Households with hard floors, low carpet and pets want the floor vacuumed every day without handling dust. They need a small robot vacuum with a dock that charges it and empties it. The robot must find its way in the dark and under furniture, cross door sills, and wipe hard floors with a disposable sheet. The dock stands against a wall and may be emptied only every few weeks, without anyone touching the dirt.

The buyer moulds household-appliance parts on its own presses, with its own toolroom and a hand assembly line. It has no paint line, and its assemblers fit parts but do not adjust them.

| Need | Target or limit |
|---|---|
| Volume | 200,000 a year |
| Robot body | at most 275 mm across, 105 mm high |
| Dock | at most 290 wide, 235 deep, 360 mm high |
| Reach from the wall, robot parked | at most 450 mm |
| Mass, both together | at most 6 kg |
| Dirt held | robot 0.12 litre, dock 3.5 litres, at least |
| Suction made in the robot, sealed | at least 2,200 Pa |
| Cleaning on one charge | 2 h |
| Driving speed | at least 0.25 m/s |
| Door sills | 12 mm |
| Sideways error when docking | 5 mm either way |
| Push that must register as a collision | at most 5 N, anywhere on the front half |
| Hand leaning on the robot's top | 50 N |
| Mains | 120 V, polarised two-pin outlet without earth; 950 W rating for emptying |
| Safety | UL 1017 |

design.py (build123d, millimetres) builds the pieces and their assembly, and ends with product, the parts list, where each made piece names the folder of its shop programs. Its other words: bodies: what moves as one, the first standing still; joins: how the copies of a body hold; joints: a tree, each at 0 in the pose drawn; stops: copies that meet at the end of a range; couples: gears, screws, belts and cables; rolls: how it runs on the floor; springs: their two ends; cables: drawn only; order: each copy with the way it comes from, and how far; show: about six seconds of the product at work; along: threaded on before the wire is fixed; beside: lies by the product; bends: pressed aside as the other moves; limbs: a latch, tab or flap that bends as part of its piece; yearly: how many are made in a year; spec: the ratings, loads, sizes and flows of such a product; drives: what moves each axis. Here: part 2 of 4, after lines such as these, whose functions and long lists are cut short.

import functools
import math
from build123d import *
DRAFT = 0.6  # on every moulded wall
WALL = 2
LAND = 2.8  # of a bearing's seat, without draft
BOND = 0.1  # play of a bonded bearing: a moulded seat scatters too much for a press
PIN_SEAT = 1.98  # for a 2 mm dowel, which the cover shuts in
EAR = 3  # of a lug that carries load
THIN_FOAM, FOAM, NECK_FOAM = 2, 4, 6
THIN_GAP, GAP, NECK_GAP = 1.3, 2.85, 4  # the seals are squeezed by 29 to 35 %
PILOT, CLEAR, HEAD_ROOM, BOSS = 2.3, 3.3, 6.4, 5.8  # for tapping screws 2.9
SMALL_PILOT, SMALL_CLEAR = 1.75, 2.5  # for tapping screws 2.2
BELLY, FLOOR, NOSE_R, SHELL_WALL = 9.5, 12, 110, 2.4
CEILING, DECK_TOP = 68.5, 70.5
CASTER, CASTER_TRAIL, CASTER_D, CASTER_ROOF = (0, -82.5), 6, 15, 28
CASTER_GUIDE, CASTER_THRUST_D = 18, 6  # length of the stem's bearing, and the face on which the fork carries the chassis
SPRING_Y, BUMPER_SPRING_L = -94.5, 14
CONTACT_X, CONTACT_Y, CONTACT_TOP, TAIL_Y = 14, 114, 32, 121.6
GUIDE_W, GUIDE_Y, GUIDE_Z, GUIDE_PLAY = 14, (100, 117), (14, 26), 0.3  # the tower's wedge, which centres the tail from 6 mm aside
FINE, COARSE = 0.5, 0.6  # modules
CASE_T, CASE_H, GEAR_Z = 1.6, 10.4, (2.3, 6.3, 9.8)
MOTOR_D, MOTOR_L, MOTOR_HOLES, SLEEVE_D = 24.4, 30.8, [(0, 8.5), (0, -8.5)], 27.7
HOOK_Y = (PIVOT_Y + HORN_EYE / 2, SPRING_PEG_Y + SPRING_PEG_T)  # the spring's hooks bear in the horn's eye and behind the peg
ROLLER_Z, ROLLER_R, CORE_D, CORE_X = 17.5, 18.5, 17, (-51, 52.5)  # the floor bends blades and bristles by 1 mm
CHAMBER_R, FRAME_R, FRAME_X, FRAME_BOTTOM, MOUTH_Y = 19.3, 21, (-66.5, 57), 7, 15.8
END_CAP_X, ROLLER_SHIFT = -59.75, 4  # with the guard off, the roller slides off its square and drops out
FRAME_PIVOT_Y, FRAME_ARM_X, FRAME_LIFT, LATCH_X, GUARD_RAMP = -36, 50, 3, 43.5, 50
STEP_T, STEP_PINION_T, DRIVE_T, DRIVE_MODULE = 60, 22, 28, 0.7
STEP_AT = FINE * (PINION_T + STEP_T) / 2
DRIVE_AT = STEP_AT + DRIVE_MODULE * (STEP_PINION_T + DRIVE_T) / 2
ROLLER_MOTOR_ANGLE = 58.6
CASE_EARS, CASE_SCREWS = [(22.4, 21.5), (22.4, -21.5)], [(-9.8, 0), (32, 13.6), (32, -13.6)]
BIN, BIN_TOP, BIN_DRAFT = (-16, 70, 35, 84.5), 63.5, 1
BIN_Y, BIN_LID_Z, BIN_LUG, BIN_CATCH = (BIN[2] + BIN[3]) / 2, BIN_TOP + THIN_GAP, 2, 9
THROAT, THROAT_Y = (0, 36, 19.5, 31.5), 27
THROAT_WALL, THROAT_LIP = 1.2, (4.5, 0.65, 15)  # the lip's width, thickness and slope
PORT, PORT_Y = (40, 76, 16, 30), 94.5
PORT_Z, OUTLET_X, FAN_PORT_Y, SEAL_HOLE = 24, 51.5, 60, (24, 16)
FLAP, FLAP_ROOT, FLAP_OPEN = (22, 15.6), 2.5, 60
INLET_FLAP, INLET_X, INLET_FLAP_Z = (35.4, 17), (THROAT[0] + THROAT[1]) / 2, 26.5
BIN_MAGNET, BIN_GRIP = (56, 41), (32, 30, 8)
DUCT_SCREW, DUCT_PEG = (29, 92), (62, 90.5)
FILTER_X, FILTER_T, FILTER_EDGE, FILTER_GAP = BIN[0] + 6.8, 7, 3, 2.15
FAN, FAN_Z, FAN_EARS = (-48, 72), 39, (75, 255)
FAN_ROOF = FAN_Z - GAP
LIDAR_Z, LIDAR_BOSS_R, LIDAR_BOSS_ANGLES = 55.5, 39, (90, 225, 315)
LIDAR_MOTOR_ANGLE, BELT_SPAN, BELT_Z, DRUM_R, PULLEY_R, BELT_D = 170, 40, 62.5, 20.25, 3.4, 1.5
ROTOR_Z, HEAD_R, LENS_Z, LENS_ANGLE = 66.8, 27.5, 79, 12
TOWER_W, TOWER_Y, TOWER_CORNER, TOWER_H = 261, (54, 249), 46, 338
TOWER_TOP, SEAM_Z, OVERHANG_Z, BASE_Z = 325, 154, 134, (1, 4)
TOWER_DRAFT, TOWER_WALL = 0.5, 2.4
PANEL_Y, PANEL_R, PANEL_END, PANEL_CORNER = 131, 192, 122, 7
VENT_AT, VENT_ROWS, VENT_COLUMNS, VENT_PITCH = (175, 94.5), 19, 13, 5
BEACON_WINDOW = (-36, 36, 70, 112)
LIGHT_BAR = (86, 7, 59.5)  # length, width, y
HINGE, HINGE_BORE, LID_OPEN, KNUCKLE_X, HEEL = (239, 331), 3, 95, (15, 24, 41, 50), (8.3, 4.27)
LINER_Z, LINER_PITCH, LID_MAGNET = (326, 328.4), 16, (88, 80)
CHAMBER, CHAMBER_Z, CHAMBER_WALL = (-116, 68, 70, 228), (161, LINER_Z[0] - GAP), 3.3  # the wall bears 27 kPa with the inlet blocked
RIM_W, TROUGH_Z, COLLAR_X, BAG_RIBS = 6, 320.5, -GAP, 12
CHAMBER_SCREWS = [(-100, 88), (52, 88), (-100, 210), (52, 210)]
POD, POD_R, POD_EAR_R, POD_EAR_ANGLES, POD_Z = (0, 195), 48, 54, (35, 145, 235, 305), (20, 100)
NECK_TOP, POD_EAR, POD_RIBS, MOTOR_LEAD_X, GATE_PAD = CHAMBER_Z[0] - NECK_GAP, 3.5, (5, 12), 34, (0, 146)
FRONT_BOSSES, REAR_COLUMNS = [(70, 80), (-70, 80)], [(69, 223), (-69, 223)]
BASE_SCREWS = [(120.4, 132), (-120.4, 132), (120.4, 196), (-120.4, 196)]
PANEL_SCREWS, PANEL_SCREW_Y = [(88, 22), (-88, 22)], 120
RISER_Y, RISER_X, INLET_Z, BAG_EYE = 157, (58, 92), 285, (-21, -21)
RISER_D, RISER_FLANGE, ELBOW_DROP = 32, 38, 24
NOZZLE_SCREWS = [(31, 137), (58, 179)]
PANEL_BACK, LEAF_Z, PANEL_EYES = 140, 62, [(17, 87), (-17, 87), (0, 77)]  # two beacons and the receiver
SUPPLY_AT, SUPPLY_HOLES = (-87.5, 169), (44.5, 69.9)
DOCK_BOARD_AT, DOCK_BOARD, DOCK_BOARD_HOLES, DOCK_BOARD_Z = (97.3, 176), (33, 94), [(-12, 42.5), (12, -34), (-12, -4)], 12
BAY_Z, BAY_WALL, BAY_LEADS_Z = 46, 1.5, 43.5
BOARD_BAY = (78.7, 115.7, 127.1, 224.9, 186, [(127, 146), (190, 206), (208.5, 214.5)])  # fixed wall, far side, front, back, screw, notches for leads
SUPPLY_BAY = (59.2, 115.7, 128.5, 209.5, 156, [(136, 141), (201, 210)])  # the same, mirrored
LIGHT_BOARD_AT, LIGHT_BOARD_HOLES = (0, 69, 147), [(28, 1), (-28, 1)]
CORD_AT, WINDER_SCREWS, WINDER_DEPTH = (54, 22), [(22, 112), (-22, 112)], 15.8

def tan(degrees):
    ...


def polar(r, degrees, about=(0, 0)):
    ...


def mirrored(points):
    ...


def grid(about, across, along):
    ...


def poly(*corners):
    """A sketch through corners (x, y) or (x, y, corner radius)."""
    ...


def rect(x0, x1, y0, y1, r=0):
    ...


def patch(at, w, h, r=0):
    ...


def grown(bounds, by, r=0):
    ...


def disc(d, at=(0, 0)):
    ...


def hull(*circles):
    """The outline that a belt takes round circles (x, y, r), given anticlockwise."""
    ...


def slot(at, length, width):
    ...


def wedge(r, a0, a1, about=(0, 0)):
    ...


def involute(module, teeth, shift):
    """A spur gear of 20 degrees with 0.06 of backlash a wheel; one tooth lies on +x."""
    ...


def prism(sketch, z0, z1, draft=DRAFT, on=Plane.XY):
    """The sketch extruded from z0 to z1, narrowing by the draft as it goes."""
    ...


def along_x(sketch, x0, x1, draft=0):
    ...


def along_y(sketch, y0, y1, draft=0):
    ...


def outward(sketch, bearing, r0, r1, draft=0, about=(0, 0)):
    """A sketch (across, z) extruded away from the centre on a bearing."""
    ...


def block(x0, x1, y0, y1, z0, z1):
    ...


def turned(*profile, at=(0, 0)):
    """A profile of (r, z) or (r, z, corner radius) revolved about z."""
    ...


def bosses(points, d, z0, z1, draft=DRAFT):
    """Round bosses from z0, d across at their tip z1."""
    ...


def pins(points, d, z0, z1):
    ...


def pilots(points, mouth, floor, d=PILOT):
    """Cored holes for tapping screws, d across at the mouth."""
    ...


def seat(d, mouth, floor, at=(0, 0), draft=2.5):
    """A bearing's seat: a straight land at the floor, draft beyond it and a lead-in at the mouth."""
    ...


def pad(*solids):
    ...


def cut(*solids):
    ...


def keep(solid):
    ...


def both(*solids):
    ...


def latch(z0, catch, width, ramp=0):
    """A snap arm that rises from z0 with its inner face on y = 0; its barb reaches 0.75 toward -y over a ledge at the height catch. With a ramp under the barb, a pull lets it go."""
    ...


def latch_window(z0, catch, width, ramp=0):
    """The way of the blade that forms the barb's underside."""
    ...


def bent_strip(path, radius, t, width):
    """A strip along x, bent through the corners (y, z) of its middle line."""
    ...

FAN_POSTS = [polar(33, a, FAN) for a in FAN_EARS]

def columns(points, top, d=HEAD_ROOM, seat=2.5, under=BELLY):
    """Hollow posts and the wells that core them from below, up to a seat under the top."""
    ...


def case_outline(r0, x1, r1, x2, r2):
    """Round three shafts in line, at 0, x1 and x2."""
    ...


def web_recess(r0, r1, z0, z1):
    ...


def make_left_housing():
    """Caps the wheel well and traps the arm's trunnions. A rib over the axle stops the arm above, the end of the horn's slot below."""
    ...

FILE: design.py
def make_right_housing():
    with BuildPart() as housing:
        add(make_left_housing().mirror(Plane.YZ))
    return housing.part


WHEEL_SPRING, BUMPER_SPRING = (6, 0.6), (6, 0.4)  # outside, wire
WHEEL_SPRING_COILS, WHEEL_SPRING_FREE = 29, 28
WHEEL_SPRING_L = HOOK_Y[1] - HOOK_Y[0]


def coil(outer, wire, length):
    with BuildPart() as spring:
        pad(turned((outer / 2 - wire, 0), (outer / 2, 0), (outer / 2, length), (outer / 2 - wire, length)))
    return spring.part


def make_wheel_spring():
    return coil(*WHEEL_SPRING, WHEEL_SPRING_L)


def make_bumper_spring():
    return coil(*BUMPER_SPRING, BUMPER_SPRING_L)


# Robot: caster, about its swivel axis


FORK_SKIRT = 14


def make_caster_fork():
    """The cheeks slope down to the axle, and lead a threshold's edge under the roller."""
    crown = CASTER_ROOF - 3
    with BuildPart() as fork:
        pad(turned((0, FORK_SKIRT), (13.8, FORK_SKIRT), (13.65, crown, 2), (4, crown), (CASTER_THRUST_D / 2, CASTER_ROOF), (0, CASTER_ROOF)))
        cut(*bosses([(0, 0)], 24.2, 3, crown - WALL))
        side = poly((-10.4, crown - 1), (10.4, crown - 1), (10.4, 9), (CASTER_TRAIL + 2.4, 2), (CASTER_TRAIL - 2.4, 2), (-10.4, 9))
        pad(*both(along_x(side, 0, 10) & prism(rect(5.2, 7.7, -10.2, 10.2), crown - 1, 1)), *pins([(0, 0)], 8, crown - 4, crown - 1))
        cut(*pins([(0, 0)], 4.32, crown - 5, CASTER_ROOF + 1), along_x(disc(2, (CASTER_TRAIL, CASTER_D / 2)), -9, 9))
    return fork.part


def make_caster_roller():
    r = CASTER_D / 2
    with BuildPart() as roller:
        pad(turned((1.28, -5), (r - 0.6, -5, 1.2), (r, 0), (r - 0.6, 5, 1.2), (1.28, 5), (1.2, 0)))
        cut(*(turned((2.9, 6 * s), (r - 2.4, 6 * s), (r - 2.6, s), (3.1, s)) for s in (1, -1)))
    return roller.part


STEM = [(r, CASTER_ROOF + z) for r, z in ((0, -8.2), (3.2, -8.2), (3.2, -7), (2.2, -7), (2.2, -0.6), (2, -0.2), (2, CASTER_GUIDE + 2.2), (1.7, CASTER_GUIDE + 2.5), (0, CASTER_GUIDE + 2.5))]
STEM_GROOVE, STEM_GROOVE_D = (CASTER_ROOF + CASTER_GUIDE + 0.1, CASTER_ROOF + CASTER_GUIDE + 0.75), 3.2


def make_caster_stem():
    with BuildPart() as stem:
        pad(turned(*STEM))
        cut(web_recess(STEM_GROOVE_D / 2, 3, *STEM_GROOVE))
    return stem.part


# Robot: roller unit. The gear case's x runs from the motor to the roller

ROLLER_MOTOR = polar(DRIVE_AT, ROLLER_MOTOR_ANGLE, (0, ROLLER_Z))
GEAR_CASE = Plane((FRAME_X[1], *ROLLER_MOTOR), x_dir=(0, *polar(-1, ROLLER_MOTOR_ANGLE)), z_dir=(1, 0, 0)).location
FRAME_BOSSES = [tuple((GEAR_CASE * Pos(*p)).position)[1:] for p in CASE_EARS]


def frame_room():
    """The roller's chamber, open to the floor."""
    r = CHAMBER_R
    section = disc(2 * r, (0, ROLLER_Z)) + poly((-r, ROLLER_Z), (r, ROLLER_Z), (r + 0.25, 0), (-r - 0.25, 0))
    return along_x(section.face(), -70, 70) & prism(rect(FRAME_X[0] + 1.8, FRAME_X[1] - 1.8, -30, 30), 0, 45)


def frame_ports():
    """The throat, the seat of the gear case, and the pilots for its screws."""
    x = FRAME_X[1]
    return [along_y(rect(*THROAT, 2), THROAT_Y + 1, 8, DRAFT), along_x((disc(20.3, (0, ROLLER_Z)) + rect(-5, 5, 5, ROLLER_Z)).face(), x - 3, x), *(along_x(disc(SMALL_PILOT, p), x, x - 6, DRAFT) for p in FRAME_BOSSES)]


def make_roller_frame():
    x0, x1 = FRAME_X
    r = FRAME_R
    with BuildPart() as frame:
        pad(along_x(disc(2 * r, (0, ROLLER_Z)), x0, x1) & prism(rect(x0, x1 + 5, -30, 30), ROLLER_Z, 45))
        pad(prism(rect(x0, x1 + 5, -r, r), ROLLER_Z, FRAME_BOTTOM) & block(-70, x1, -30, 30, 0, 30))
        pad(prism(rect(THROAT[0] - WALL, THROAT[1] + WALL, 5, THROAT_Y), ROLLER_Z, THROAT[3] + WALL))
        barb = rect(THROAT[0] - WALL - 0.4, THROAT[1] + WALL + 0.4, THROAT_Y - 1.2, THROAT_Y)  # keeps the soft throat on
        pad(prism(barb, ROLLER_Z, THROAT[3] + WALL + 0.4), prism(barb, ROLLER_Z, ROLLER_Z - 0.4, 0))
        for side in (1, -1):  # trailing arms with their trunnions, and ledges for the guard's latches
            pad(*both(prism(rect(FRAME_ARM_X - 1.3, FRAME_ARM_X + 1.3, FRAME_PIVOT_Y - 12, -20), ROLLER_Z, ROLLER_Z + 3 * side, 0)))
            pad(*both(block(LATCH_X - 4, LATCH_X + 4, side * 21.5 - 1, side * 21.5 + 1, ROLLER_Z - 2.5, ROLLER_Z)))
        pad(*both(along_x(disc(4, (FRAME_PIVOT_Y, ROLLER_Z)), 41.5, FRAME_ARM_X)))
        (y0, z0), (y1, z1) = FRAME_BOSSES
        pad(along_x(hull((y0, z0, 2.4), (y0 - 5, z0, 2.4)), x1 - 8, x1), along_x(hull((y1, z1, 2.3), (y1 + 0.3, z1 - 6, 2.8)), x1 - 7, x1) & prism(rect(x1 - 7, 70, -30, 30), 25, 50))
        cut(frame_room(), *frame_ports())
    return frame.part


def gear_case_outline(inset=0):
    return case_outline(13.2 - inset, STEP_AT, 18 - inset, DRIVE_AT, 13.2 - inset)


def make_gear_case():
    with BuildPart() as case:
        pad(prism(gear_case_outline(), 0, CASE_T, 0), *(prism(hull((*p, 3), (p[0] - 1, p[1] * 0.6, 5)), 0, CASE_T, 0) for p in CASE_EARS))
        pad(prism(gear_case_outline(), CASE_T, CASE_H), *bosses([(DRIVE_AT, 0)], 20, 0, -4.2))
        cut(prism(gear_case_outline(1.7), CASE_H, CASE_T))
        pad(*bosses(CASE_SCREWS, 4.4, 0, CASE_H), *pins([(STEP_AT, 0)], 5, 1, 2.1))
        cut(*pilots(CASE_SCREWS, CASE_H, 2, SMALL_PILOT), *pins(CASE_EARS, SMALL_CLEAR, -1, 3), *pins([(STEP_AT, 0)], PIN_SEAT, -1, 3))
        cut(seat(16 + BOND, CASE_T, -3, (DRIVE_AT, 0)), *bosses([(DRIVE_AT, 0)], 13.6, -3, -5, 3), *pins([(0, 0)], 6.3, -1, 3), *pins(MOTOR_HOLES, 2.3, -1, 3))
    return case.part


def make_gear_case_cover():
    top = CASE_H + CASE_T
    with BuildPart() as cover:
        pad(prism(gear_case_outline(0.1), CASE_H, top, 0), *pins(CASE_SCREWS[1:], 4.4, CASE_H, top), *pins([(STEP_AT, 0)], 5, CASE_H - 0.4, top + 1), *pins([(DRIVE_AT, 0)], 6.6, CASE_H, top + 1.5))
        cut(*pins([(STEP_AT, 0)], 2.04, 9, top + 0.2), *pins([(DRIVE_AT, 0)], 3.7, 9, top + 0.5), *pins(CASE_SCREWS, SMALL_CLEAR, 9, 13))
    return cover.part


def make_step_gear():
    low, mid, high = GEAR_Z
    with BuildPart() as gear:
        pad(prism(involute(DRIVE_MODULE, STEP_PINION_T, 0), low, mid + 0.3, 0), prism(involute(FINE, STEP_T, -0.3), mid + 0.3, high, 0))
        cut(web_recess(2.8, 12.4, high - 1.3, high), web_recess(2.8, 5, low, low + 3), *pins([(0, 0)], 2.1, 0, 11))
    return gear.part


def make_drive_gear():
    """Its journal runs in a ball bearing and its square drives the roller."""
    low, mid, _ = GEAR_Z
    with BuildPart() as gear:
        pad(prism(involute(DRIVE_MODULE, DRIVE_T, 0), low, mid, 0), *pins([(0, 0)], 10, 2, low), *pins([(0, 0)], 8 - BOND, -3, 2))
        pad(prism(patch((0, 0), 5.7, 5.7, 0.8), -3, -7.4), prism(patch((0, 0), 5.6, 5.6, 0.75), -7.4, -8, 30), *bosses([(0, 0)], 3.4, mid, CASE_H + 1.4))
        cut(web_recess(4, 7.2, mid - 2, mid), *bosses([(0, 0)], 2.8, -9, 4))
    return gear.part


def key_slot(grow):
    """The T-root of a blade or bristle strip, pointing along +x."""
    return [(5.7 - grow, -1.3 - grow), (6.9 + grow, -1.3 - grow), (6.9 + grow, -0.6 - grow)]


def key_profile(tip, half, grow=0):
    side = key_slot(grow) + [(CORE_D / 2 + 0.5, -0.6 - grow), (tip, -half)]
    return poly(*side, *((x, -y) for x, y in side[::-1]))


def core_section():
    return (disc(CORE_D) - patch((0, 0), 5.8, 5.8, 0.5)).cut(*(Rot(0, 0, 60 * k) * key_profile(10, 0.65, 0.05) for k in range(6))).face()


def blade_section():
    return key_profile(ROLLER_R, 0.5)


def make_roller_core():
    with BuildPart() as core:
        extrude(core_section(), amount=CORE_X[1] - CORE_X[0], dir=(0, 0, 1))
    return core.part


def make_roller_blade():
    with BuildPart() as blade:
        extrude(blade_section(), amount=CORE_X[1] - CORE_X[0], dir=(0, 0, 1))
    return blade.part


def make_roller_plug():
    """Closes the core's idle end and carries the pin that runs in the end cap."""
    with BuildPart() as plug:
        pad(*pins([(0, 0)], CORE_D + 3, -1.5, 0), prism(patch((0, 0), 5.75, 5.75, 0.6), 0, 9))
        pad(*bosses([(0, 0)], 5.4, -1.5, -3.4, 2))
        cut(*bosses([(0, 0)], 3.04, -3.4, 7.5))
    return plug.part


def make_end_cap():
    """Its flat foot stands on the guard; z points along the roller."""
    r, foot = CHAMBER_R - 0.2, FRAME_BOTTOM - ROLLER_Z
    outline = (disc(2 * r) & rect(-30, 30, 0, 30)).fuse(rect(-r, r, foot, 0)).clean().face()
    with BuildPart() as cap:
        pad(prism(outline, 4.6, 0))
        cut(prism((disc(2 * r - 3.4) & rect(-30, 30, foot + 1.7, 30)).face(), 0, 2.9, 0))
        pad(*pins([(0, 0)], 10.6, 0, 4))
        cut(seat(7 + BOND, 4.6, 1), *pins([(0, 0)], 5.4, -1, 2))
    return cap.part


def make_felt_washer():
    with BuildPart() as washer:
        pad(web_recess(2.75, 8, 0, 3))
    return washer.part


def make_brush_felt():
    """Keeps hair out of the side brush's gear motor."""
    with BuildPart() as washer:
        pad(web_recess(2, 5, 0, 1))
    return washer.part


def at_guard_latches(feature):
    return both(*(Rot(0, 0, turn) * Pos(LATCH_X, 22.55) * feature(FRAME_BOTTOM, ROLLER_Z, 6, GUARD_RAMP) for turn in (0, 180)))


def make_roller_guard():
    """Pulls off by a finger in its mouth; two ribs behind the end cap keep the roller on its square."""
    x0, x1 = FRAME_X
    with BuildPart() as guard:
        pad(prism(rect(x0, x1, -22.8, 24.4, 3), FRAME_BOTTOM, FRAME_BOTTOM - WALL, 20), *both(block(LATCH_X - 4.2, LATCH_X + 5.5, -24.4, 24.4, FRAME_BOTTOM - WALL, FRAME_BOTTOM)))
        cut(prism(rect(CORE_X[0] - 2, x1 - 3.5, -MOUTH_Y, MOUTH_Y, 2), 4, 8, 0))
        cut(*at_guard_latches(latch_window))
        spacer = along_y(poly((x0 + 2.1, FRAME_BOTTOM), (END_CAP_X - 0.1, FRAME_BOTTOM), (END_CAP_X - 0.22, ROLLER_Z + 1), (END_CAP_X - 2, ROLLER_Z + 4), (x0 + 2.4, ROLLER_Z + 4)), -9, 9)
        pad(*at_guard_latches(latch), *(spacer & prism(rect(x0, x1, y - 0.8, y + 0.8), FRAME_BOTTOM, 25) for y in (4, -4)))
    return guard.part


LIP = [(0, 0), (0, -1), (-1.5, -4.7), (-0.7, -5), (1.2, -1), (4, -1), (4, 0)]
LIP_L = 104


def make_guard_lip():
    with BuildPart() as lip:
        extrude(poly(*LIP), amount=LIP_L, dir=(0, 0, 1))
    return lip.part


def tuft_root(end, play=0):
    """A stem with a head, which the hub's arm holds against a pull."""
    side = [(12 - play, 1.6 + play), (14 + play, 1.6 + play), (14 + play, 1 + play), (end, 1 + play)]
    return poly(*side, *((x, -y) for x, y in side[::-1]))


def tuft_slots():
    return [Rot(0, 0, 120 * k) * prism(tuft_root(26, 0.05), 4, 6, 0) for k in range(3)]


def make_brush_hub():
    """Three arms on a D bore, screwed to the shaft's end; the floor is z = 0."""
    with BuildPart() as hub:
        pad(turned((0, 4.6), (10, 4.6), (9.9, 10.6, 1), (8.2, 10.6), (8.1, 6.6), (4, 6.6), (3.9, 12.6), (0, 12.6)))
        pad(*(Rot(0, 0, 120 * k) * prism(poly((8.6, -3), (25, -2.4, 1), (25, 2.4, 1), (8.6, 3)), 4.6, 7.1, 0) for k in range(3)))
        cut(*tuft_slots())
        cut(prism((disc(4.2) & rect(-3, 1.6, -3, 3)).face(), 12.6, 6), *pins([(0, 0)], 2.2, 4, 7))
    return hub.part


# Robot: bin and ducts


def bin_inset(z):
    return (BIN_TOP - z) * tan(BIN_DRAFT)


BIN_REAR = Pos(OUTLET_X, BIN[3] - bin_inset(PORT_Z) - 1, PORT_Z) * Rot(-90 - BIN_DRAFT, 0, 0)  # the flap's seat
BIN_FRONT = Pos(INLET_X, BIN[2] + WALL + bin_inset(INLET_FLAP_Z), INLET_FLAP_Z) * Rot(BIN_DRAFT - 90, 0, 0)  # and the inlet flap's


def bevelled_top(face, top):
    """The section of a lead-in over a port, which lets the bin slide down past a seal."""
    return poly((face - 3, top - 1), (face + 1.2, top - 1), (face + 1.2, top), (face, top + 1.8), (face - 3, top + 1.8))


def bin_ports():
    """Inlet in front, emptying outlet behind, and the fan's port beside the filter."""
    x0, _, y0, y1 = BIN
    width, top = INLET_FLAP[0] - 2.4, THROAT[3]
    inlet = along_y(rect(INLET_X - width / 2, INLET_X + width / 2, *THROAT[2:], 2), y0 - 3, y0 + 4) + along_x(bevelled_top(y0 + bin_inset(top), top), INLET_X - width / 2 + 2.5, INLET_X + width / 2 - 2.5)
    outlet = along_y(patch((OUTLET_X, PORT_Z - 0.8), FLAP[0] - 2, FLAP[1] - 3.6, 2), y1 + 3, y1 - 5) + BIN_REAR * prism(patch((0, 0), FLAP[0] + 0.8, FLAP[1] + 0.8, 2.4), 3, 0)
    width, height = SEAL_HOLE[0], SEAL_HOLE[1] - 1
    fan_port = along_x(patch((FAN_PORT_Y, PORT_Z), width, height, 2), x0 - 3, x0 + 3.5) + along_y(bevelled_top(x0 + bin_inset(top), PORT_Z + height / 2), FAN_PORT_Y - width / 2 + 2.5, FAN_PORT_Y + width / 2 - 2.5)
    return [inlet, outlet, fan_port]


def at_bin_latches(feature):
    """At both ends of the lid; z points down from its underside, and y outward."""
    ends = ((BIN[1] + BIN_LUG, 1), (BIN[0] - BIN_LUG, -1))
    return [Plane((x, BIN_Y, BIN_LID_Z), x_dir=(0, side, 0), z_dir=(0, 0, -1)).location * feature for x, side in ends]


def make_dust_bin():
    _, x1, y0, y1 = BIN
    with BuildPart() as tub:
        pad(prism(rect(*BIN, 3), BIN_TOP, FLOOR, BIN_DRAFT))
        chamfer(tub.edges().group_by(Axis.Z)[0], 1.4)  # leads the bin in past its seals
        pad(*(lug for x in (2.4, -2.4) for lug in at_bin_latches(prism(rect(x - 0.7, x + 0.7, -BIN_LUG - 1, 0), THIN_GAP, BIN_CATCH))))
        cut(prism(grown(BIN, -WALL, 1.4), BIN_TOP, FLOOR + WALL, BIN_DRAFT))
        rails = [prism(rect(x, x + 2.1, *ys), FLOOR + 1, BIN_TOP - 3, 0.5) for x in (FILTER_X - 2.3, FILTER_X + FILTER_T + 0.2) for ys in ((y0 - 1, y0 + 6.6), (y1 - 6.6, y1 + 1))]
        inner = prism(grown(BIN, -1, 2.2), BIN_TOP, FLOOR + 1.5, BIN_DRAFT)
        pad(*(rail & inner for rail in rails))  # the filter slides down between them
        pad(prism(rect(OUTLET_X - 14, x1, y1 - 3.7, y1), FLOOR + 1, PORT_Z + 10) & inner)
        cut(*bin_ports())
    return tub.part

def make_bin_lid():
    """The bin is lifted by the tab in the finger dish; a fingernail frees either latch. Its magnet tells the robot that the bin is in."""
    x0, x1, y0, y1 = BIN
    top = BIN_LID_Z + 1.8
    with BuildPart() as lid:
        pad(prism(rect(*BIN, 3), BIN_LID_Z, top, 0), prism(rect(x0 - BIN_LUG - 1.7, x1 + BIN_LUG + 1.7, BIN_Y - 5.6, BIN_Y + 5.6, 1), BIN_LID_Z, top, 0))
        centre, (length, width, depth) = ((x0 + x1) / 2, BIN_Y), BIN_GRIP
        pad(prism(patch(centre, length + 3.6, width + 3.6, 5.8), BIN_LID_Z, BIN_LID_Z - depth, 3), *bosses([BIN_MAGNET], 8.6, top, top + 2.4))
        cut(prism(patch(centre, length, width, 4), top, top - depth, 3), *pins([BIN_MAGNET], 6.1, top, top + 3))
        pad(prism(slot(centre, length + 1.6, 1.8), top - depth, DECK_TOP - 0.3))
        pad(*(block(FILTER_X + 14, x1 - 6, y - 0.6, y + 0.6, BIN_LID_Z - 2.8, BIN_LID_Z) for y in (y0 + WALL + 0.8, y1 - WALL - 0.8)))
        cut(*at_bin_latches(latch_window(0, BIN_CATCH, 7)))
        pad(*at_bin_latches(latch(0, BIN_CATCH, 7)))
    return lid.part


def make_bin_gasket():
    """Seals the lid to the rim and to the filter's frame."""
    x0, x1, y0, y1 = BIN
    with BuildPart() as seal:
        pad(prism(rect(*BIN, 3), 0, THIN_FOAM, 0))
        cut(*(prism(rect(*xs, y0 + WALL, y1 - WALL, 1.4), -1, 3, 0) for xs in ((x0 + WALL, FILTER_X), (FILTER_X + FILTER_T, x1 - WALL))))
    return seal.part


def make_bin_flap():
    """Bonded along its top edge: the robot's fan pulls it shut and the tower's pulls it open."""
    with BuildPart() as flap:
        pad(prism(patch((0, 0), *FLAP, 2), 0, 1, 0))
    return flap.part


def make_inlet_flap():
    """Bonded along its top edge inside the bin: either fan pulls it open, and at rest it keeps the dirt in."""
    with BuildPart() as flap:
        pad(prism(patch((0, 0), *INLET_FLAP, 2), 0, 0.5, 0))
    return flap.part


def gasket(w, h, band):
    with BuildPart() as seal:
        pad(prism((patch((0, 0), w + 2 * band, h + 2 * band, 4) - patch((0, 0), w, h, 2)).face(), 0, FOAM, 0))
    return seal.part


def make_bin_seal():
    return gasket(*SEAL_HOLE, 4)


def make_nozzle_seal():
    return gasket(PORT[1] - PORT[0], PORT[3] - PORT[2], 3)


def make_throat():
    """Its sleeve is stretched over the roller frame's barb; its thin lip slides on the bin so lightly that the frame sinks by its own weight; z points aft."""
    w, h = THROAT[1] - THROAT[0] + 2 * WALL, THROAT[3] - THROAT[2] + 2 * WALL
    lip, lip_t, slope = THROAT_LIP
    reach = BIN[2] + bin_inset(25.5) + 0.5 - THROAT_Y
    root = reach - lip * tan(slope)
    bore, neck, rim = (patch((0, 0), w + 2 * (out - WALL), h + 2 * (out - WALL), 2 + out) for out in (0, THROAT_WALL, lip))
    with BuildPart() as throat:
        pad(prism(patch((0, 0), w + 2.7, h + 2.7, 1.8), THROAT_WALL, -4), prism(neck, root, THROAT_WALL))
        pad(prism(rim, reach - lip_t, root - lip_t, 90 - slope), prism(rim, reach - lip_t, reach, 0))
        cut(prism(patch((0, 0), w - 0.4, h - 0.4, 0.3), 0, -5, -DRAFT), prism(patch((0, 0), w + 0.4, h + 0.4, 0.5), 0, -1.3, 0))
        cut(prism(rim, reach, root, 90 - slope), prism(bore, root, -1))
    return throat.part


FAN_MOUTH_X = BIN[0] + bin_inset(PORT_Z) - GAP


def fan_duct_outline(inset):
    (ax, ay), (bx, by) = FAN_POSTS
    return hull((FAN_MOUTH_X - 4, FAN_PORT_Y - 15, 4.1 - inset), (FAN_MOUTH_X - 4, FAN_PORT_Y + 15, 4.1 - inset), (ax, ay, 7.4 - inset), (FAN[0] - 3, FAN[1], 22 - inset), (bx, by, 7.4 - inset))


def fan_mouth():
    return along_x(patch((FAN_PORT_Y, PORT_Z), *SEAL_HOLE, 2), FAN_MOUTH_X - 3, FAN_MOUTH_X + 1)


def make_fan_duct():
    """A hood on the chassis floor that leads from the filter to the fan's eye."""
    foot = FLOOR + THIN_GAP
    with BuildPart() as duct:
        pad(prism(fan_duct_outline(0), foot, FAN_ROOF), *pins(FAN_POSTS, 7.6, FAN_ROOF, FAN_Z - 2))
        cut(prism(fan_duct_outline(WALL), foot, FAN_ROOF - WALL), fan_mouth())
        cut(*pins([FAN], 30, 30, 40), *pins(FAN_POSTS, CLEAR, 30, 40))
    return duct.part


def make_duct_gasket():
    """Seals the hood to the floor."""
    with BuildPart() as seal:
        pad(prism((fan_duct_outline(0) - fan_duct_outline(2.6)).face(), 0, THIN_FOAM, 0))
    return seal.part


def make_fan_seal():
    with BuildPart() as seal:
        pad(web_recess(15, 20, 0, FOAM))
    return seal.part


def make_exhaust_foam():
    """Lines the deck over the fan's jet against noise, and leaves the way to the grille open."""
    with BuildPart() as foam:
        pad(prism(patch((0, 0), 18, 30, 1), 0, 6, 0))
    return foam.part


DUCT_Y = BIN[3] - bin_inset(PORT_Z) + GAP


def dust_duct_bore():
    """Wide enough for the flap to swing into."""
    near, far = Plane.XZ.offset(-DUCT_Y + 0.2) * rect(PORT[0] + 0.1, OUTLET_X + 12, PORT[2] + 0.1, PORT[3] - 0.1, 2), Plane.XZ.offset(-PORT_Y - 1) * grown(PORT, 0.1, 2)
    return Solid.make_loft([near.outer_wire(), far.outer_wire()], ruled=True)


def make_dust_duct():
    """Leads from the bin's flap to the port in the tail."""
    mid = PORT_Z - 1
    outline = poly((34, DUCT_Y), (69, DUCT_Y), (PORT[1] + 3, PORT_Y - 2), (PORT[1] + 3, PORT_Y), (PORT[0] - 3, PORT_Y), (PORT[0] - 3, DUCT_Y + WALL), (34, DUCT_Y + WALL))
    with BuildPart() as duct:
        pad(prism(outline, mid, 35.8), prism(outline, mid, FLOOR), prism(hull((*DUCT_SCREW, 3.6), (35.5, DUCT_SCREW[1] - 1.6, 3.6)), mid, mid + WALL, 0))
        cut(prism(rect(PORT[0] - 1, OUTLET_X + 14, DUCT_Y + WALL, PORT_Y - WALL, 1), 35.8, PORT[3] + WALL))
        cut(dust_duct_bore(), *pins([DUCT_SCREW], CLEAR, 20, 30), *pins([DUCT_PEG], 3.15, FLOOR, FLOOR + 2.6))
    return duct.part


# Robot: lidar, about its own axis

LIDAR_MOTOR = polar(BELT_SPAN, LIDAR_MOTOR_ANGLE)
LIDAR_MOTOR_SCREWS = [polar(8.5, LIDAR_MOTOR_ANGLE + a, LIDAR_MOTOR) for a in (90, 270)]
MODULE_SCREWS = [(16, 6), (-16, 6)]
ENCODER = (-2, 2, -30.4, -22.8)


def make_lidar_base():
    top = LIDAR_Z + 1.8
    with BuildPart() as base:
        pad(*pins([(0, 0)], 52, LIDAR_Z, top), prism(hull((0, 0, 18), (*LIDAR_MOTOR, 13)), LIDAR_Z, top, 0), block(-5, 5, -32.5, -20, LIDAR_Z, top))
        pad(*(prism(hull((*polar(20, a), 10), (*polar(LIDAR_BOSS_R, a), 4.4)), LIDAR_Z, top, 0) for a in LIDAR_BOSS_ANGLES))
        pad(turned((0, top), (8.6, top), (8.5, 60), (7.5 - BOND / 2, 60), (7.5 - BOND / 2, 60 + LAND), (7.33, 64.7), (7.03, 65), (0, 65)))
        cut(*bosses([(0, 0)], 11.4, 50, 63.4), *pins([(0, 0)], 5, 60, 66), *pins([polar(LIDAR_BOSS_R, a) for a in LIDAR_BOSS_ANGLES], CLEAR, 50, 60))
        cut(*pins([LIDAR_MOTOR], 6.1, 50, 60), *pins(LIDAR_MOTOR_SCREWS, 2.3, 50, 60), prism(grown(ENCODER, 0.1), 50, 60, 0))
    return base.part


def make_lidar_rotor():
    """Bearing seat, belt drum and the toothed ring that gives the angle."""
    top = ROTOR_Z + 1.7
    with BuildPart() as rotor:
        pad(turned((10.6, top), (HEAD_R, top), (HEAD_R, ROTOR_Z), (DRUM_R + 1.5, ROTOR_Z), (DRUM_R + 1.5, BELT_Z + 1.5), (DRUM_R + 0.02, BELT_Z + 1.2), (DRUM_R - 0.03, 60), (DRUM_R - 1.6, 60), (DRUM_R - 1.7, ROTOR_Z), (14, ROTOR_Z), (13.9, 60), (12.45, 60), (12.15, 60.3), (12 + BOND / 2, 65 - LAND), (12 + BOND / 2, 65), (10.7, 65)))
        pad(*(prism((disc(2 * HEAD_R - 0.6) - disc(2 * HEAD_R - 3)).face(), ROTOR_Z, ROTOR_Z - 2.8, 0) & prism(wedge(40, 24 * k, 24 * k + (12 if k else 6)), 60, 70, 0) for k in range(15)))
        pad(*bosses(MODULE_SCREWS, 4.4, top, 74), web_recess(HEAD_R - 2.7, HEAD_R - 1.5, top, top + 1))
        cut(*pilots(MODULE_SCREWS, 74, ROTOR_Z + 1, SMALL_PILOT))
    return rotor.part


def hood_window():
    return outward(slot((0, LENS_Z), 17, 6.4), 270, 20, 32)


def make_lidar_hood():
    foot = ROTOR_Z + 1.7
    with BuildPart() as hood:
        pad(turned((HEAD_R, foot), (HEAD_R - 0.2, 87.5, 2.5), (0, 87.5), (0, 86.1), (HEAD_R - 1.6, 86.1, 1.2), (HEAD_R - 1.4, foot)))
        cut(hood_window())
    return hood.part


def make_lidar_pulley():
    with BuildPart() as pulley:
        pad(turned((0.975, -2.5), (PULLEY_R + 1.4, -2.5), (PULLEY_R + 1.4, -1.3), (PULLEY_R, -0.65), (PULLEY_R, 0.65), (PULLEY_R + 1.4, 1.3), (PULLEY_R + 1.4, 2.5), (0.975, 2.5)))
    return pulley.part


# Tower

POD_EARS = [polar(POD_EAR_R, a, POD) for a in POD_EAR_ANGLES]
SUPPLY_SCREWS = grid(SUPPLY_AT, *SUPPLY_HOLES)
DOCK_BOARD_SCREWS = [(DOCK_BOARD_AT[0] + x, DOCK_BOARD_AT[1] + y) for x, y in DOCK_BOARD_HOLES]
LIGHT_BOARD_SCREWS = [(LIGHT_BOARD_AT[0] + x, LIGHT_BOARD_AT[1] + y) for x, y in LIGHT_BOARD_HOLES]
LEAF_SCREWS = mirrored([(CONTACT_X, LEAF_Z)])
BAY_SCREWS = [(side * (bay[0] - 3), bay[4]) for side, bay in ((1, BOARD_BAY), (-1, SUPPLY_BAY))]
LEDGE_Z = 8.4


def tower_inset(z):
    return (TOWER_TOP - z) * tan(TOWER_DRAFT)


def plan(inset=0, front=0):
    """The tower's rounded plan; front draws its face back and eases the two front corners."""
    x, r = TOWER_W / 2 - inset, TOWER_CORNER - inset
    y0, y1 = TOWER_Y[0] + inset + front, TOWER_Y[1] - inset
    return poly((-x, y0, r + front / 2), (x, y0, r + front / 2), (x, y1, r), (-x, y1, r))


def tower(top, bottom, inset=0):
    """The tower's skin between two heights, as a solid."""
    return prism(plan(tower_inset(top) + inset), top, bottom, TOWER_DRAFT)


def lofted(*rows):
    """A smooth solid through plans (z, inset, front)."""
    return Solid.make_loft([(Pos(0, 0, z) * plan(*sizes)).outer_wire() for z, *sizes in rows])


def chin(wall=0):
    """The overhang's rounded lower edge, which dies away round the corners."""
    radius, top = 8 - wall, OVERHANG_Z + 8
    inset, lean = tower_inset(top) + (wall or -0.1), 0.5 if wall else 0
    rows = [(top - radius * math.sin(math.radians(a)), inset + lean * a / 90, radius * (1 - math.cos(math.radians(a)))) for a in (0, 20, 40, 60, 75)]
    return lofted(*rows, (OVERHANG_Z + wall, inset + lean, radius))


def front_opening(grow=0):
    """The side view of the opening that the dark panel fills."""
    return poly((0, -5), (PANEL_END + 1.4 + grow, -5), (PANEL_END + grow, OVERHANG_Z + grow, PANEL_CORNER), (0, OVERHANG_Z + grow))


def vent(side):
    holes = []
    for row in range(VENT_ROWS):
        count, z = VENT_COLUMNS - (row + 1) % 2, VENT_AT[1] + (row - VENT_ROWS // 2) * VENT_PITCH * math.sin(math.radians(60))
        for k in range(count):
            edge = row in (0, VENT_ROWS - 1) or (row % 2 and k in (0, count - 1))
            holes.append(along_x(disc(2 if edge else 3.1, (VENT_AT[0] + (k - (count - 1) / 2) * VENT_PITCH, z)), side * 124, side * 132))
    return holes


def rear_holes():
    """For the cord's bushing (11.1 with flats of 10) and the winder's screws"""
    return [along_y((disc(11.1, CORD_AT) & patch(CORD_AT, 14, 10)).face(), 242, 252), *(along_y(disc(CLEAR, p), 242, 252) for p in WINDER_SCREWS)]


@functools.cache
def lower_room():
    with BuildPart() as room:
        pad(tower(SEAM_Z + 1, OVERHANG_Z + 8, TOWER_WALL), chin(TOWER_WALL))
        behind_panel = poly((-140, 260), (-140, 113), (-116, 113), (-116, 134.5), (116, 134.5), (116, 113), (140, 113), (140, 260))
        pad(tower(SEAM_Z, LEDGE_Z, TOWER_WALL) & prism(behind_panel, SEAM_Z, LEDGE_Z))
    return room.part


def light_slot():
    return prism(slot((0, LIGHT_BAR[2]), *LIGHT_BAR[:2]), OVERHANG_Z - 1, OVERHANG_Z + 4.6)


def make_lower_shell():
    with BuildPart() as shell:
        pad(tower(SEAM_Z, BASE_Z[0]))
        cut(along_x(front_opening(), -140, 140))
        cut(block(-140, 140, 0, PANEL_END - PANEL_CORNER, OVERHANG_Z - 1, OVERHANG_Z + 8) - chin())
        cut(lower_room(), tower(OVERHANG_Z, LEDGE_Z, TOWER_WALL), prism(plan(tower_inset(LEDGE_Z) + TOWER_WALL - 0.1), 0, LEDGE_Z))
        # ledges for the base's screws, bosses for the upper shell and the light board
        pad(*(prism(hull((x, y, 3.6), (x * 1.05, y, 4.4)), LEDGE_Z, LEDGE_Z + WALL, 0) & tower(SEAM_Z, 0, 1) for x, y in BASE_SCREWS), *bosses(BASE_SCREWS, BOSS, LEDGE_Z + 1, 19))
        pad(*bosses(FRONT_BOSSES, BOSS + 0.6, OVERHANG_Z + 1, SEAM_Z), *bosses(LIGHT_BOARD_SCREWS, BOSS, OVERHANG_Z + 1, LIGHT_BOARD_AT[2]))
        cut(*pilots(BASE_SCREWS, LEDGE_Z, 17.4), *pilots(FRONT_BOSSES, SEAM_Z, OVERHANG_Z + 6), *pilots(LIGHT_BOARD_SCREWS, LIGHT_BOARD_AT[2], OVERHANG_Z + 3.5))
        cut(light_slot(), *rear_holes())
        cut(*vent(1), *vent(-1))
    return shell.part


def make_light_bar():
    length, width, y = LIGHT_BAR
    with BuildPart() as bar:
        pad(prism(slot((0, y), length - 0.15, width - 0.15), OVERHANG_Z - 0.5, OVERHANG_Z + 4.6))
        keep(along_x(poly((y - width / 2 - 0.2, 145), (y - width / 2, OVERHANG_Z - 0.5, 3), (70, OVERHANG_Z - 0.5), (70, 145)), -50, 50))
        cut(prism(slot((0, y + 0.3), length - 4, width - 3.8), OVERHANG_Z + 4.6, OVERHANG_Z + 1.8, 0))
    return bar.part


def make_tower_shell():
    """The upper shell, with a floor that closes the motor's room."""
    floor = SEAM_Z + TOWER_WALL
    with BuildPart() as shell:
        pad(tower(TOWER_TOP, SEAM_Z))
        chamfer(shell.edges().group_by(Axis.Z)[0] + shell.edges().group_by(Axis.Z)[-1], 0.6)
        cut(tower(TOWER_TOP + 1, floor, TOWER_WALL))
        # locating lip, bosses, and holes for the motor's neck, the riser and the bag sensor's lead
        lip = tower_inset(SEAM_Z) + TOWER_WALL + 0.25
        pad(prism((plan(lip) - plan(lip + 1.6)).face(), SEAM_Z, SEAM_Z - 3, 0))
        pad(*bosses(CHAMBER_SCREWS, BOSS + 0.6, floor - 1, CHAMBER_Z[0]), *bosses(CHAMBER_SCREWS, BOSS + 0.6, SEAM_Z + 1, SEAM_Z - 3), *bosses([GATE_PAD], 5, SEAM_Z + 1, SEAM_Z - 3))
        cut(*pilots(CHAMBER_SCREWS, CHAMBER_Z[0], SEAM_Z - 1.6), *pins(FRONT_BOSSES + REAR_COLUMNS, CLEAR, 150, 160))
        cut(*pins([POD], 70, 150, 160), *pins([(RISER_X[1], RISER_Y)], RISER_FLANGE + 2, 150, 160), *pins([(92, 122)], 9, 150, 160))
    return shell.part


def panel_plan(wall=0):
    """The hollow that the robot backs into, with its two returns."""
    x, centre = TOWER_W / 2 - tower_inset(OVERHANG_Z) - wall, (0, PANEL_Y - PANEL_R)
    face = (poly((-x, 150), (-x + 0.9, 60), (x - 0.9, 60), (x, 150)) - disc(2 * (PANEL_R + wall), centre)).faces().sort_by(SortBy.AREA)[-1]
    return face.fillet_2d(5.5 - wall, face.vertices().sort_by(Axis.Y)[:2])


def panel_solid(wall=0):
    return prism(panel_plan(wall), OVERHANG_Z + 2, BASE_Z[1] - 20, TOWER_DRAFT)


def panel_ends():
    """What lies behind the rounded ends of the two returns."""
    low, high = BASE_Z[1] - 0.1, OVERHANG_Z - 0.05
    return both(block(110, 160, PANEL_END - PANEL_CORNER - 0.2, 160, -20, 160) - along_x(poly((60, low), (PANEL_END + 1.1, low, PANEL_CORNER), (PANEL_END - 0.2, high, PANEL_CORNER), (60, high)), 100, 170))


def docking_wedge(wall=0):
    """Enters the slot in the robot's tail; with a wall, its core"""
    (tip, full), (low, high), half, root = GUIDE_Y, GUIDE_Z, GUIDE_W / 2 - wall, PANEL_Y + 2 + wall
    side = [(1.5 - wall / 4, tip + 2.5 * wall, 0.8), (half, full), (half + 0.15, root)]
    return prism(poly(*side, *((-x, *rest) for x, *rest in side[::-1])), 0, 40, 0) & along_y(rect(-9, 9, low + wall, high - wall), root, tip - 1, DRAFT)


def window_seat(less=0):
    return along_y(grown(BEACON_WINDOW, -less, 4 - less), 125, PANEL_BACK, DRAFT) - panel_solid(WALL)


def make_beacon_window():
    """The pane at the lidar's height, behind which the beacons and the receiver lie."""
    with BuildPart() as glass:
        pad(window_seat(0.2) & panel_solid())
    return glass.part


def make_front_panel():
    low, high = BASE_Z[1], OVERHANG_Z - 0.1
    with BuildPart() as panel:
        pad(panel_solid())
        cut(panel_solid(2.2), block(-140, 140, 140, 160, 0, 140))
        keep(along_x(poly((70, low + 0.6), (136, low), (136, high), (70, high - 0.6)), -140, 140))
        cut(*panel_ends())
        pad(along_y(grown(BEACON_WINDOW, 1.8, 5.8), 125, PANEL_BACK, DRAFT) & panel_solid(1))
        cut(window_seat(), along_y(grown(BEACON_WINDOW, -1.2, 2.8), 125, PANEL_BACK - 2.2, DRAFT), *(along_y(disc(4.2, p), 135, PANEL_BACK + 1) for p in PANEL_EYES))
        # the wedge, openings for the nozzle and the contacts, and screw bosses
        pad(docking_wedge(), *(along_y(disc(6.4, p), 130, PANEL_BACK, DRAFT) & panel_solid(1) for p in LEAF_SCREWS))
        cut(docking_wedge(2.2), *(along_y(disc(PILOT, p), PANEL_BACK + 0.01, PANEL_BACK - 6.6, DRAFT) for p in LEAF_SCREWS))
        cut(along_y(grown(PORT, 3.3, 3), 140, 100, DRAFT), *both(along_y(rect(CONTACT_X - 4.2, CONTACT_X + 4.2, 14, 37, 1), 140, 120)))
        pad(*(along_y(disc(6.4, p), 104, PANEL_SCREW_Y, DRAFT) & panel_solid(1) for p in PANEL_SCREWS))
        cut(*(along_y(disc(PILOT, p), PANEL_SCREW_Y + 0.01, PANEL_SCREW_Y - 8, DRAFT) for p in PANEL_SCREWS))
    return panel.part


def bay_wall(bay):
    """Stands between the motor and a circuit board; the leads lie in notches under the cover."""
    x, _, y0, y1, _, notches = bay
    wall = prism(rect(x, x + 1.9, y0 + BAY_WALL + 0.5, y1 - BAY_WALL - 0.5), BASE_Z[1] - 1, BAY_Z, 0.5)
    return wall.cut(*(prism(rect(x - 1, x + 3, *ys), BAY_Z + 1, BAY_LEADS_Z - 2, 3) for ys in notches))


def bay_room(bay):
    x0, x1, y0, y1 = bay[:4]
    return prism(rect(x0 - 8, x1 - BAY_WALL, y0 + BAY_WALL, y1 - BAY_WALL, 0.5), BASE_Z[1], BAY_Z, 0.5)


def bay_cover(bay):
    """A roof and three walls, which keep the motor's air off a circuit board"""
    x0, x1, y0, y1, y, _ = bay
    with BuildPart() as cover:
        pad(prism(rect(x0, x1, y0, y1, 0.7), BASE_Z[1], BAY_Z + 1.8, 0.5), prism(hull((x0 - 3, y, 3.8), (x0 + 3, y, 6)), BAY_Z, BAY_Z + 1.8, 0))
        cut(bay_room(bay), *pins([(x0 - 3, y)], CLEAR, BAY_Z - 1, BAY_Z + 3))
    return cover.part


def make_board_cover():
    return bay_cover(BOARD_BAY)


def make_supply_cover():
    with BuildPart() as cover:
        add(bay_cover(SUPPLY_BAY).mirror(Plane.YZ))
    return cover.part


def make_tower_base():
    low, top = BASE_Z
    edge = TOWER_W / 2 - tower_inset(0)
    with BuildPart() as base:
        toes = (rect(-edge, edge, 74, PANEL_END + 1.1) - disc(2 * 167, (0, 121 - 167))).faces().sort_by(SortBy.AREA)[-1]
        pad(prism(toes.fillet_2d(8, [v for v in toes.vertices() if v.Y < 80 and abs(v.X) > edge - 1]).fillet_2d(12, [v for v in toes.vertices() if v.Y < 80 and abs(v.X) < edge - 1]), low, top, 3))
        pad(prism((plan(tower_inset(0) + TOWER_WALL + 0.3) & rect(-140, 140, PANEL_END, 260)).face(), low, top, 0))
        corner = (rect(PANEL_END - 3, PANEL_END + 1.1, top - 1, top + 4) - disc(2 * PANEL_CORNER + 0.6, (PANEL_END + 1.1 - PANEL_CORNER - 0.3, top + PANEL_CORNER - 0.1))).faces().sort_by(SortBy.AREA)[-1]
        pad(*both(along_x(corner, edge - 2.4, edge - 0.2)))
        # columns, bosses and the walls that the panel is screwed to
        posts = [columns(REAR_COLUMNS, SEAM_Z - 9, 11.5, 2.4, low), columns(POD_EARS, POD_Z[1] - 11, 8, 2, low), columns(BAY_SCREWS, BAY_Z - 9, 4.4, 2, low)]
        pad(*(p for solid, _ in posts for p in solid), *bosses(REAR_COLUMNS, BOSS + 0.6, SEAM_Z - 10, SEAM_Z), *bosses(POD_EARS, BOSS + 0.6, POD_Z[1] - 12, POD_Z[1] - POD_EAR))
        pad(*bosses(BASE_SCREWS, 8.9, top - 1, LEDGE_Z), *bosses(SUPPLY_SCREWS + DOCK_BOARD_SCREWS, BOSS, top - 1, DOCK_BOARD_Z))
        pad(bay_wall(BOARD_BAY), bay_wall(SUPPLY_BAY).mirror(Plane.YZ), *bosses(BAY_SCREWS, BOSS + 1.2, BAY_Z - 10, BAY_Z), *bosses(NOZZLE_SCREWS, BOSS, top - 1, PORT_Z - 1))
        for x, z in PANEL_SCREWS:
            pad(prism(rect(x - 6, x + 6, PANEL_SCREW_Y - 0.2, PANEL_SCREW_Y + 2.4), top - 1, z + 4), *(prism(rect(x + dx - 0.8, x + dx + 0.8, PANEL_SCREW_Y + 1, PANEL_SCREW_Y + 6.6), top - 1, z - 7) for dx in (5, -5)))
            cut(along_y(hull((x, z, CLEAR / 2), (x, z + 6, CLEAR / 2 + 0.1)), PANEL_SCREW_Y - 1, PANEL_SCREW_Y + 3))
        cut(*(w for _, wells in posts for w in wells), *bosses(BASE_SCREWS, HEAD_ROOM, 0, LEDGE_Z - WALL), *pins(BASE_SCREWS, CLEAR, 0, 10))
        cut(*pilots(REAR_COLUMNS, SEAM_Z, SEAM_Z - 9.5), *pilots(POD_EARS, POD_Z[1] - POD_EAR, POD_Z[1] - 11.5))
        cut(*pilots(SUPPLY_SCREWS + DOCK_BOARD_SCREWS, DOCK_BOARD_Z, 2.6), *pilots(BAY_SCREWS, BAY_Z, BAY_Z - 9), *pilots(NOZZLE_SCREWS, PORT_Z - 1, 9))
    return base.part


def make_cord_winder():
    x = WINDER_SCREWS[0][0]
    with BuildPart() as winder:
        pad(prism(slot((0, 0), 2 * x + 44, 50), WINDER_DEPTH - WALL, WINDER_DEPTH, 0), prism(slot((0, 0), 2 * x + 22, 26), WINDER_DEPTH - 1, 0))
        cut(prism(slot((0, 0), 2 * x + 17.6, 21.6), -1, WINDER_DEPTH - WALL))
        pad(*bosses(mirrored([(x, 0)]), BOSS, WINDER_DEPTH - 1, 0))
        cut(*pilots(mirrored([(x, 0)]), 0, 12))
    return winder.part


def chamber_inset(z):
    return (CHAMBER_Z[1] - z) * tan(DRAFT)


def chamber_plan(grow=0):
    """One corner is eased, to stay under the lid's stepped front."""
    x0, x1, y0, y1 = CHAMBER
    return poly((x0 - grow, y0 - grow, 32 + grow), (x1 + grow, y0 - grow, 16 + grow), (x1 + grow, y1 + grow, 16 + grow), (x0 - grow, y1 + grow, 16 + grow))


def at_knuckles(feature):
    """Along the four fixed knuckles; feature takes their two ends."""
    return both(feature(*KNUCKLE_X[:2]), feature(*KNUCKLE_X[2:]))


def knuckle_windows():
    """The ways of the blades that form the knuckles' overhanging backs."""
    return at_knuckles(lambda x0, x1: prism(rect(x0 - 0.6, x1 + 0.6, HINGE[0] + 0.2, HINGE[0] + 4.6), TROUGH_Z - 4, HINGE[1]))


def chamber_ports():
    """For the inlet's spout and the bag sensor's lens."""
    return [along_x(disc(d, (RISER_Y + y, INLET_Z + z)), CHAMBER[1] - 3, CHAMBER[1] + 5) for d, (y, z) in ((26.3, (0, 0)), (4.2, BAG_EYE))]


def make_bag_chamber():
    """An airtight tub with a grille over the motor. The rim round its seal carries the lid, and its back stops the hinge's heels"""
    low, top = CHAMBER_Z
    y, z = HINGE
    floor, back = low + CHAMBER_WALL, CHAMBER[3] + RIM_W
    deck = plan(TOWER_WALL + 0.3)
    with BuildPart() as tub:
        pad(prism(chamber_plan(CHAMBER_WALL), top, low), prism((deck & rect(-140, 140, 0, back)).face(), TROUGH_Z, top, 0))
        pad(prism((deck & rect(-140, 140, back - 4, 260)).face(), TROUGH_Z - 2.8, TROUGH_Z, 0))  # the lid's rear edge dips into this trough
        pad(prism((chamber_plan(RIM_W) - chamber_plan(RIM_W - 1.8)).face(), top, LINER_Z[0], 0), *pins([LID_MAGNET], 9.4, top, LINER_Z[0]))
        cut(prism(chamber_plan(), top, floor), *knuckle_windows())
        # ribs, fins and a post hold the bag above the inlet filter, and leave the air a way to it from all sides
        inner, rest = prism(chamber_plan(1), top, low), floor + BAG_RIBS
        way = [*pins([POD], 72, floor, rest + 1), prism(rect(-120, 70, POD[1] - 19, POD[1] - 7), rest + 1, floor + 5)]
        pad(*((prism(rect(x - 0.9, x + 0.9, 60, 240), floor, rest) & inner).cut(*way) for x in range(-82, 40, 20)), prism(rect(-11, 11, POD[1] + 28, 240), floor, floor + 5) & inner)
        pad(*bosses([POD], 62, floor, floor + 5.5), *(Pos(*POD) * Rot(0, 0, 15 + 30 * k) * prism(rect(28, 35, -0.9, 0.9), floor, rest) & inner for k in range(12)))
        cut(*bosses([POD], 58.4, rest + 1, floor))
        cut(*(prism(slot((POD[0], POD[1] + y), 2 * math.sqrt(25**2 - y**2), 3), low - 1, floor + 1, 0) for side in (1, -1) for y in range(4 * side, 23 * side, 6 * side)))
        pad(*bosses([POD], 3.6, floor, rest))
        knuckle = poly((back, TROUGH_Z), (y + 0.25, TROUGH_Z), (y + 0.5, z - 7), (y + 3.1, z - 1), (y + 3.1, z + 3.1, 3), (y - 3.1, z + 3.1, 3), (y - 3.7, LINER_Z[0] - 0.3), (back, LINER_Z[0] - 0.3))
        gusset = poly((back - 4, TROUGH_Z - 1), (y, TROUGH_Z - 1), (y, TROUGH_Z - 3), (back - 4, TROUGH_Z - 26))
        pad(*at_knuckles(lambda x0, x1: along_x(knuckle, 0, 60) & prism(rect(x0, x1, 220, 250), TROUGH_Z, 335)))
        pad(*both(*(along_x(gusset, 0, 60) & prism(patch((x + inward, y), 2.2, 30), TROUGH_Z, 270) for x, inward in zip(KNUCKLE_X, (1.4, -1.4, 1.4, -1.4)))))
        cut(*at_knuckles(lambda x0, x1: prism(rect(x0 + 3, x1 - 3, back - 0.6, y + 2), TROUGH_Z - 4, LINER_Z[0] - 1.4)))
        cut(along_x(disc(HINGE_BORE, HINGE), -70, 70), *chamber_ports(), *pins(CHAMBER_SCREWS, CLEAR, low - 1, floor + 1), *pins([LID_MAGNET], 6.1, LINER_Z[0] - 3, 335))
    return tub.part


def make_bag_holder():
    """Two rails, which hold the bag's collar against its seal, and a stop; x = 0 is the chamber's wall"""
    lip = COLLAR_X - 2.2
    rail = poly((0, 30.3), (0, 36), (-1.8, 36), (-1.8, 32.4), (lip - 2, 32.4), (lip - 2, 26), (lip, 26), (lip, 30.3))
    with BuildPart() as holder:
        pad(prism(rail, -30, 22, 0.5), prism(rail, -30, 22, 0.5).mirror(Plane.XZ), block(lip - 2, 0, -36, 36, -32, -30))
    return holder.part


def make_collar_seal():
    """Round the inlet, so that no dust passes the bag by"""
    with BuildPart() as seal:
        pad(web_recess(14, 19, 0, FOAM))
    return seal.part


def make_inlet_elbow():
    """Turns the dust from the riser into the bag; z = 0 is its spout's axis and x = 0 its flange's"""
    reach = RISER_X[1] - CHAMBER[1] + chamber_inset(INLET_Z)
    face = reach - CHAMBER_WALL
    with BuildPart() as elbow:
        pad(turned((0, -ELBOW_DROP), (RISER_FLANGE / 2, -ELBOW_DROP), (RISER_FLANGE / 2, WALL - ELBOW_DROP), (14, 2.3 - ELBOW_DROP), (14, 15.8, 2), (0, 16.2)))
        pad(Rot(0, -90, 0) * turned((0, 0), (13, 0), (13, face - 2.4), (19, face - 1.8), (19, face + 0.3), (0, face + 0.3)))
        cut(Pos(-reach, 0) * Rot(0, DRAFT, 0) * along_x(disc(44), CHAMBER_WALL, 0))  # the flange leans with the wall
        pad(along_x(disc(26), -face + 1, 0.3 - reach))
        cut(*elbow_bores())
    return elbow.part


def elbow_bores():
    return [along_x(disc(22.8), -26, -2, DRAFT), prism(disc(24.6), -ELBOW_DROP - 1, 14)]


RISER_Z = (PORT[3] + 2.6, INLET_Z - ELBOW_DROP - GAP)


def riser_tube(d):
    """The dust's way up: it swings outward under the bag chamber and then runs straight."""
    (x0, x1), y = RISER_X, RISER_Y
    bend = [(x0, y, 56), ((x0 + x1) / 2, y, 98), (x1, y, 140)]
    path = Wire([Edge.make_line((x0, y, RISER_Z[0]), bend[0]), Edge.make_tangent_arc(bend[0], (0, 0, 1), bend[1]), Edge.make_tangent_arc(bend[2], (0, 0, -1), bend[1]), Edge.make_line(bend[2], (x1, y, RISER_Z[1]))])
    return Solid.sweep(Pos(x0, y, RISER_Z[0]) * disc(d), path)


def riser_half(side):
    """Two halves, welded, make a rigid duct. It is bonded on the nozzle, and the elbow's seal lands on its flange as the chamber goes in"""
    top, r = RISER_Z[1], RISER_FLANGE / 2
    with BuildPart() as half:
        pad(riser_tube(RISER_D), turned((0, top - 2.3), (RISER_D / 2 - 1, top - 2.3), (r, top - WALL), (r, top), (0, top), at=(RISER_X[1], RISER_Y)))
        cut(riser_tube(RISER_D - 2 * WALL))
        keep(along_y(rect(0, 140, *RISER_Z), RISER_Y, RISER_Y + side * RISER_FLANGE, DRAFT))
    return half.part


def make_front_riser():
    return riser_half(-1)


def make_rear_riser():
    return riser_half(1)


def make_riser_seal():
    with BuildPart() as seal:
        pad(web_recess(RISER_D / 2 - WALL, RISER_FLANGE / 2, 0, FOAM))
    return seal.part


def nozzle_bores():
    return [along_y(rect(*PORT, 2), PORT_Y + 2, RISER_Y + 12.4, 0.5), prism(disc(24.2, (RISER_X[0], RISER_Y)), 54, PORT_Z)]

def make_dust_nozzle():
    """Enters the robot's tail port and turns the dust up into the riser."""
    mid = (PORT[2] + PORT[3]) / 2
    with BuildPart() as nozzle:
        outline = poly((PORT[0] - 3, PORT_Y + GAP), (PORT[1] + 3, PORT_Y + GAP), (PORT[1] + 1.8, RISER_Y + 15.4, 3), (PORT[0] - 1.8, RISER_Y + 15.4, 3))
        pad(prism(outline, mid, PORT[3] + 2.6), prism(outline, mid, PORT[2] - 2.6))
        fillet([e for e in nozzle.edges() if abs(e.center().Z - mid) > 9 and e.center().Y > PORT_Y + GAP + 1], 2.4)
        pad(*bosses([(RISER_X[0], RISER_Y)], RISER_D - 4.5, PORT[3], 52))
        pad(*(prism(hull((*p, 3.6), (*q, 4.4)), mid, mid + EAR, 0) for p, q in zip(NOZZLE_SCREWS, [(38, NOZZLE_SCREWS[0][1]), (RISER_X[0], RISER_Y + 14)])))
        cut(*nozzle_bores(), *pins(NOZZLE_SCREWS, CLEAR, 20, 30))
    return nozzle.part


LEAF_T, LEAF_W, LEAF_BEND = 0.4, 7, 1.2
LEAF_PATH = [(-5, LEAF_T / 2), (6, LEAF_T / 2), (28, -3), (37, TAIL_Y - 1.2 - PANEL_BACK), (44, -4)]  # down from its screw, and aft from its boss


def make_dock_contact():
    """A long leaf behind the panel. The robot pushes its nose back by 4 mm, against 1.3 N"""
    with BuildPart() as leaf:
        pad(bent_strip(LEAF_PATH, LEAF_BEND, LEAF_T, LEAF_W))
        cut(*pins([(0, 0)], CLEAR, -1, 1))
    return leaf.part


def pod_ears(z0, z1):
    return [prism(hull((*polar(42, a), 7), (*polar(POD_EAR_R, a), 4.4)), z0, z1) for a in POD_EAR_ANGLES]


def make_motor_pod():
    """The motor's cup, which vents through its floor. The spokes are ribbed on both sides, and the upper ribs bear the filter"""
    low, top = POD_Z
    with BuildPart() as pod:
        pad(turned((0, low), (45, low, 5), (47, top), (0, top)), *pod_ears(top, top - POD_EAR))
        cut(turned((0, low + 2.2), (42.8, low + 2.2, 2.8), (44.8, top + 1), (0, top + 1)))
        under, over = low - POD_RIBS[0], low + POD_RIBS[1]
        pad(turned((19, low + 1), (21.2, low + 1), (21, over), (19.2, over)), turned((9, low + 1), (11, low + 1), (10.9, under), (9.1, under)), *bosses([(0, 0)], 4, low + 1, under))
        pad(*(Rot(0, 0, 30 + 60 * k) * rib for k in range(6) for rib in (prism(rect(20, 43.8, -1, 1), low + 1.5, over), prism(rect(10, 41, -1, 1), low + 1, under))))
        cut(*(Rot(0, 0, 60 * k) * prism(poly((24, -8, 2), (36, -14, 2), (36, 14, 2), (24, 8, 2)), low - 1, low + 3, 0) for k in range(6)))
        cut(*pins([polar(POD_EAR_R, a) for a in POD_EAR_ANGLES], CLEAR, 90, 110))
    return pod.part


def make_pod_cap():
    """Holds the motor down and leads the bag chamber's air to its eye"""
    foot = POD_Z[1]
    with BuildPart() as cap:
        pad(turned((0, foot), (POD_R, foot), (POD_R - 0.3, 126.2, 3), (32, 126.2, 1), (31.6, NECK_TOP), (0, NECK_TOP)), *pod_ears(foot, foot + POD_EAR))
        cut(turned((0, foot - 1), (45.8, foot - 1), (45.5, 124), (29.8, 124, 2), (29.4, NECK_TOP - 2.2), (25, NECK_TOP - 2.2), (25, 160), (0, 160)))
        cut(*pins([polar(POD_EAR_R, a) for a in POD_EAR_ANGLES], CLEAR, 90, 110))
    return cap.part
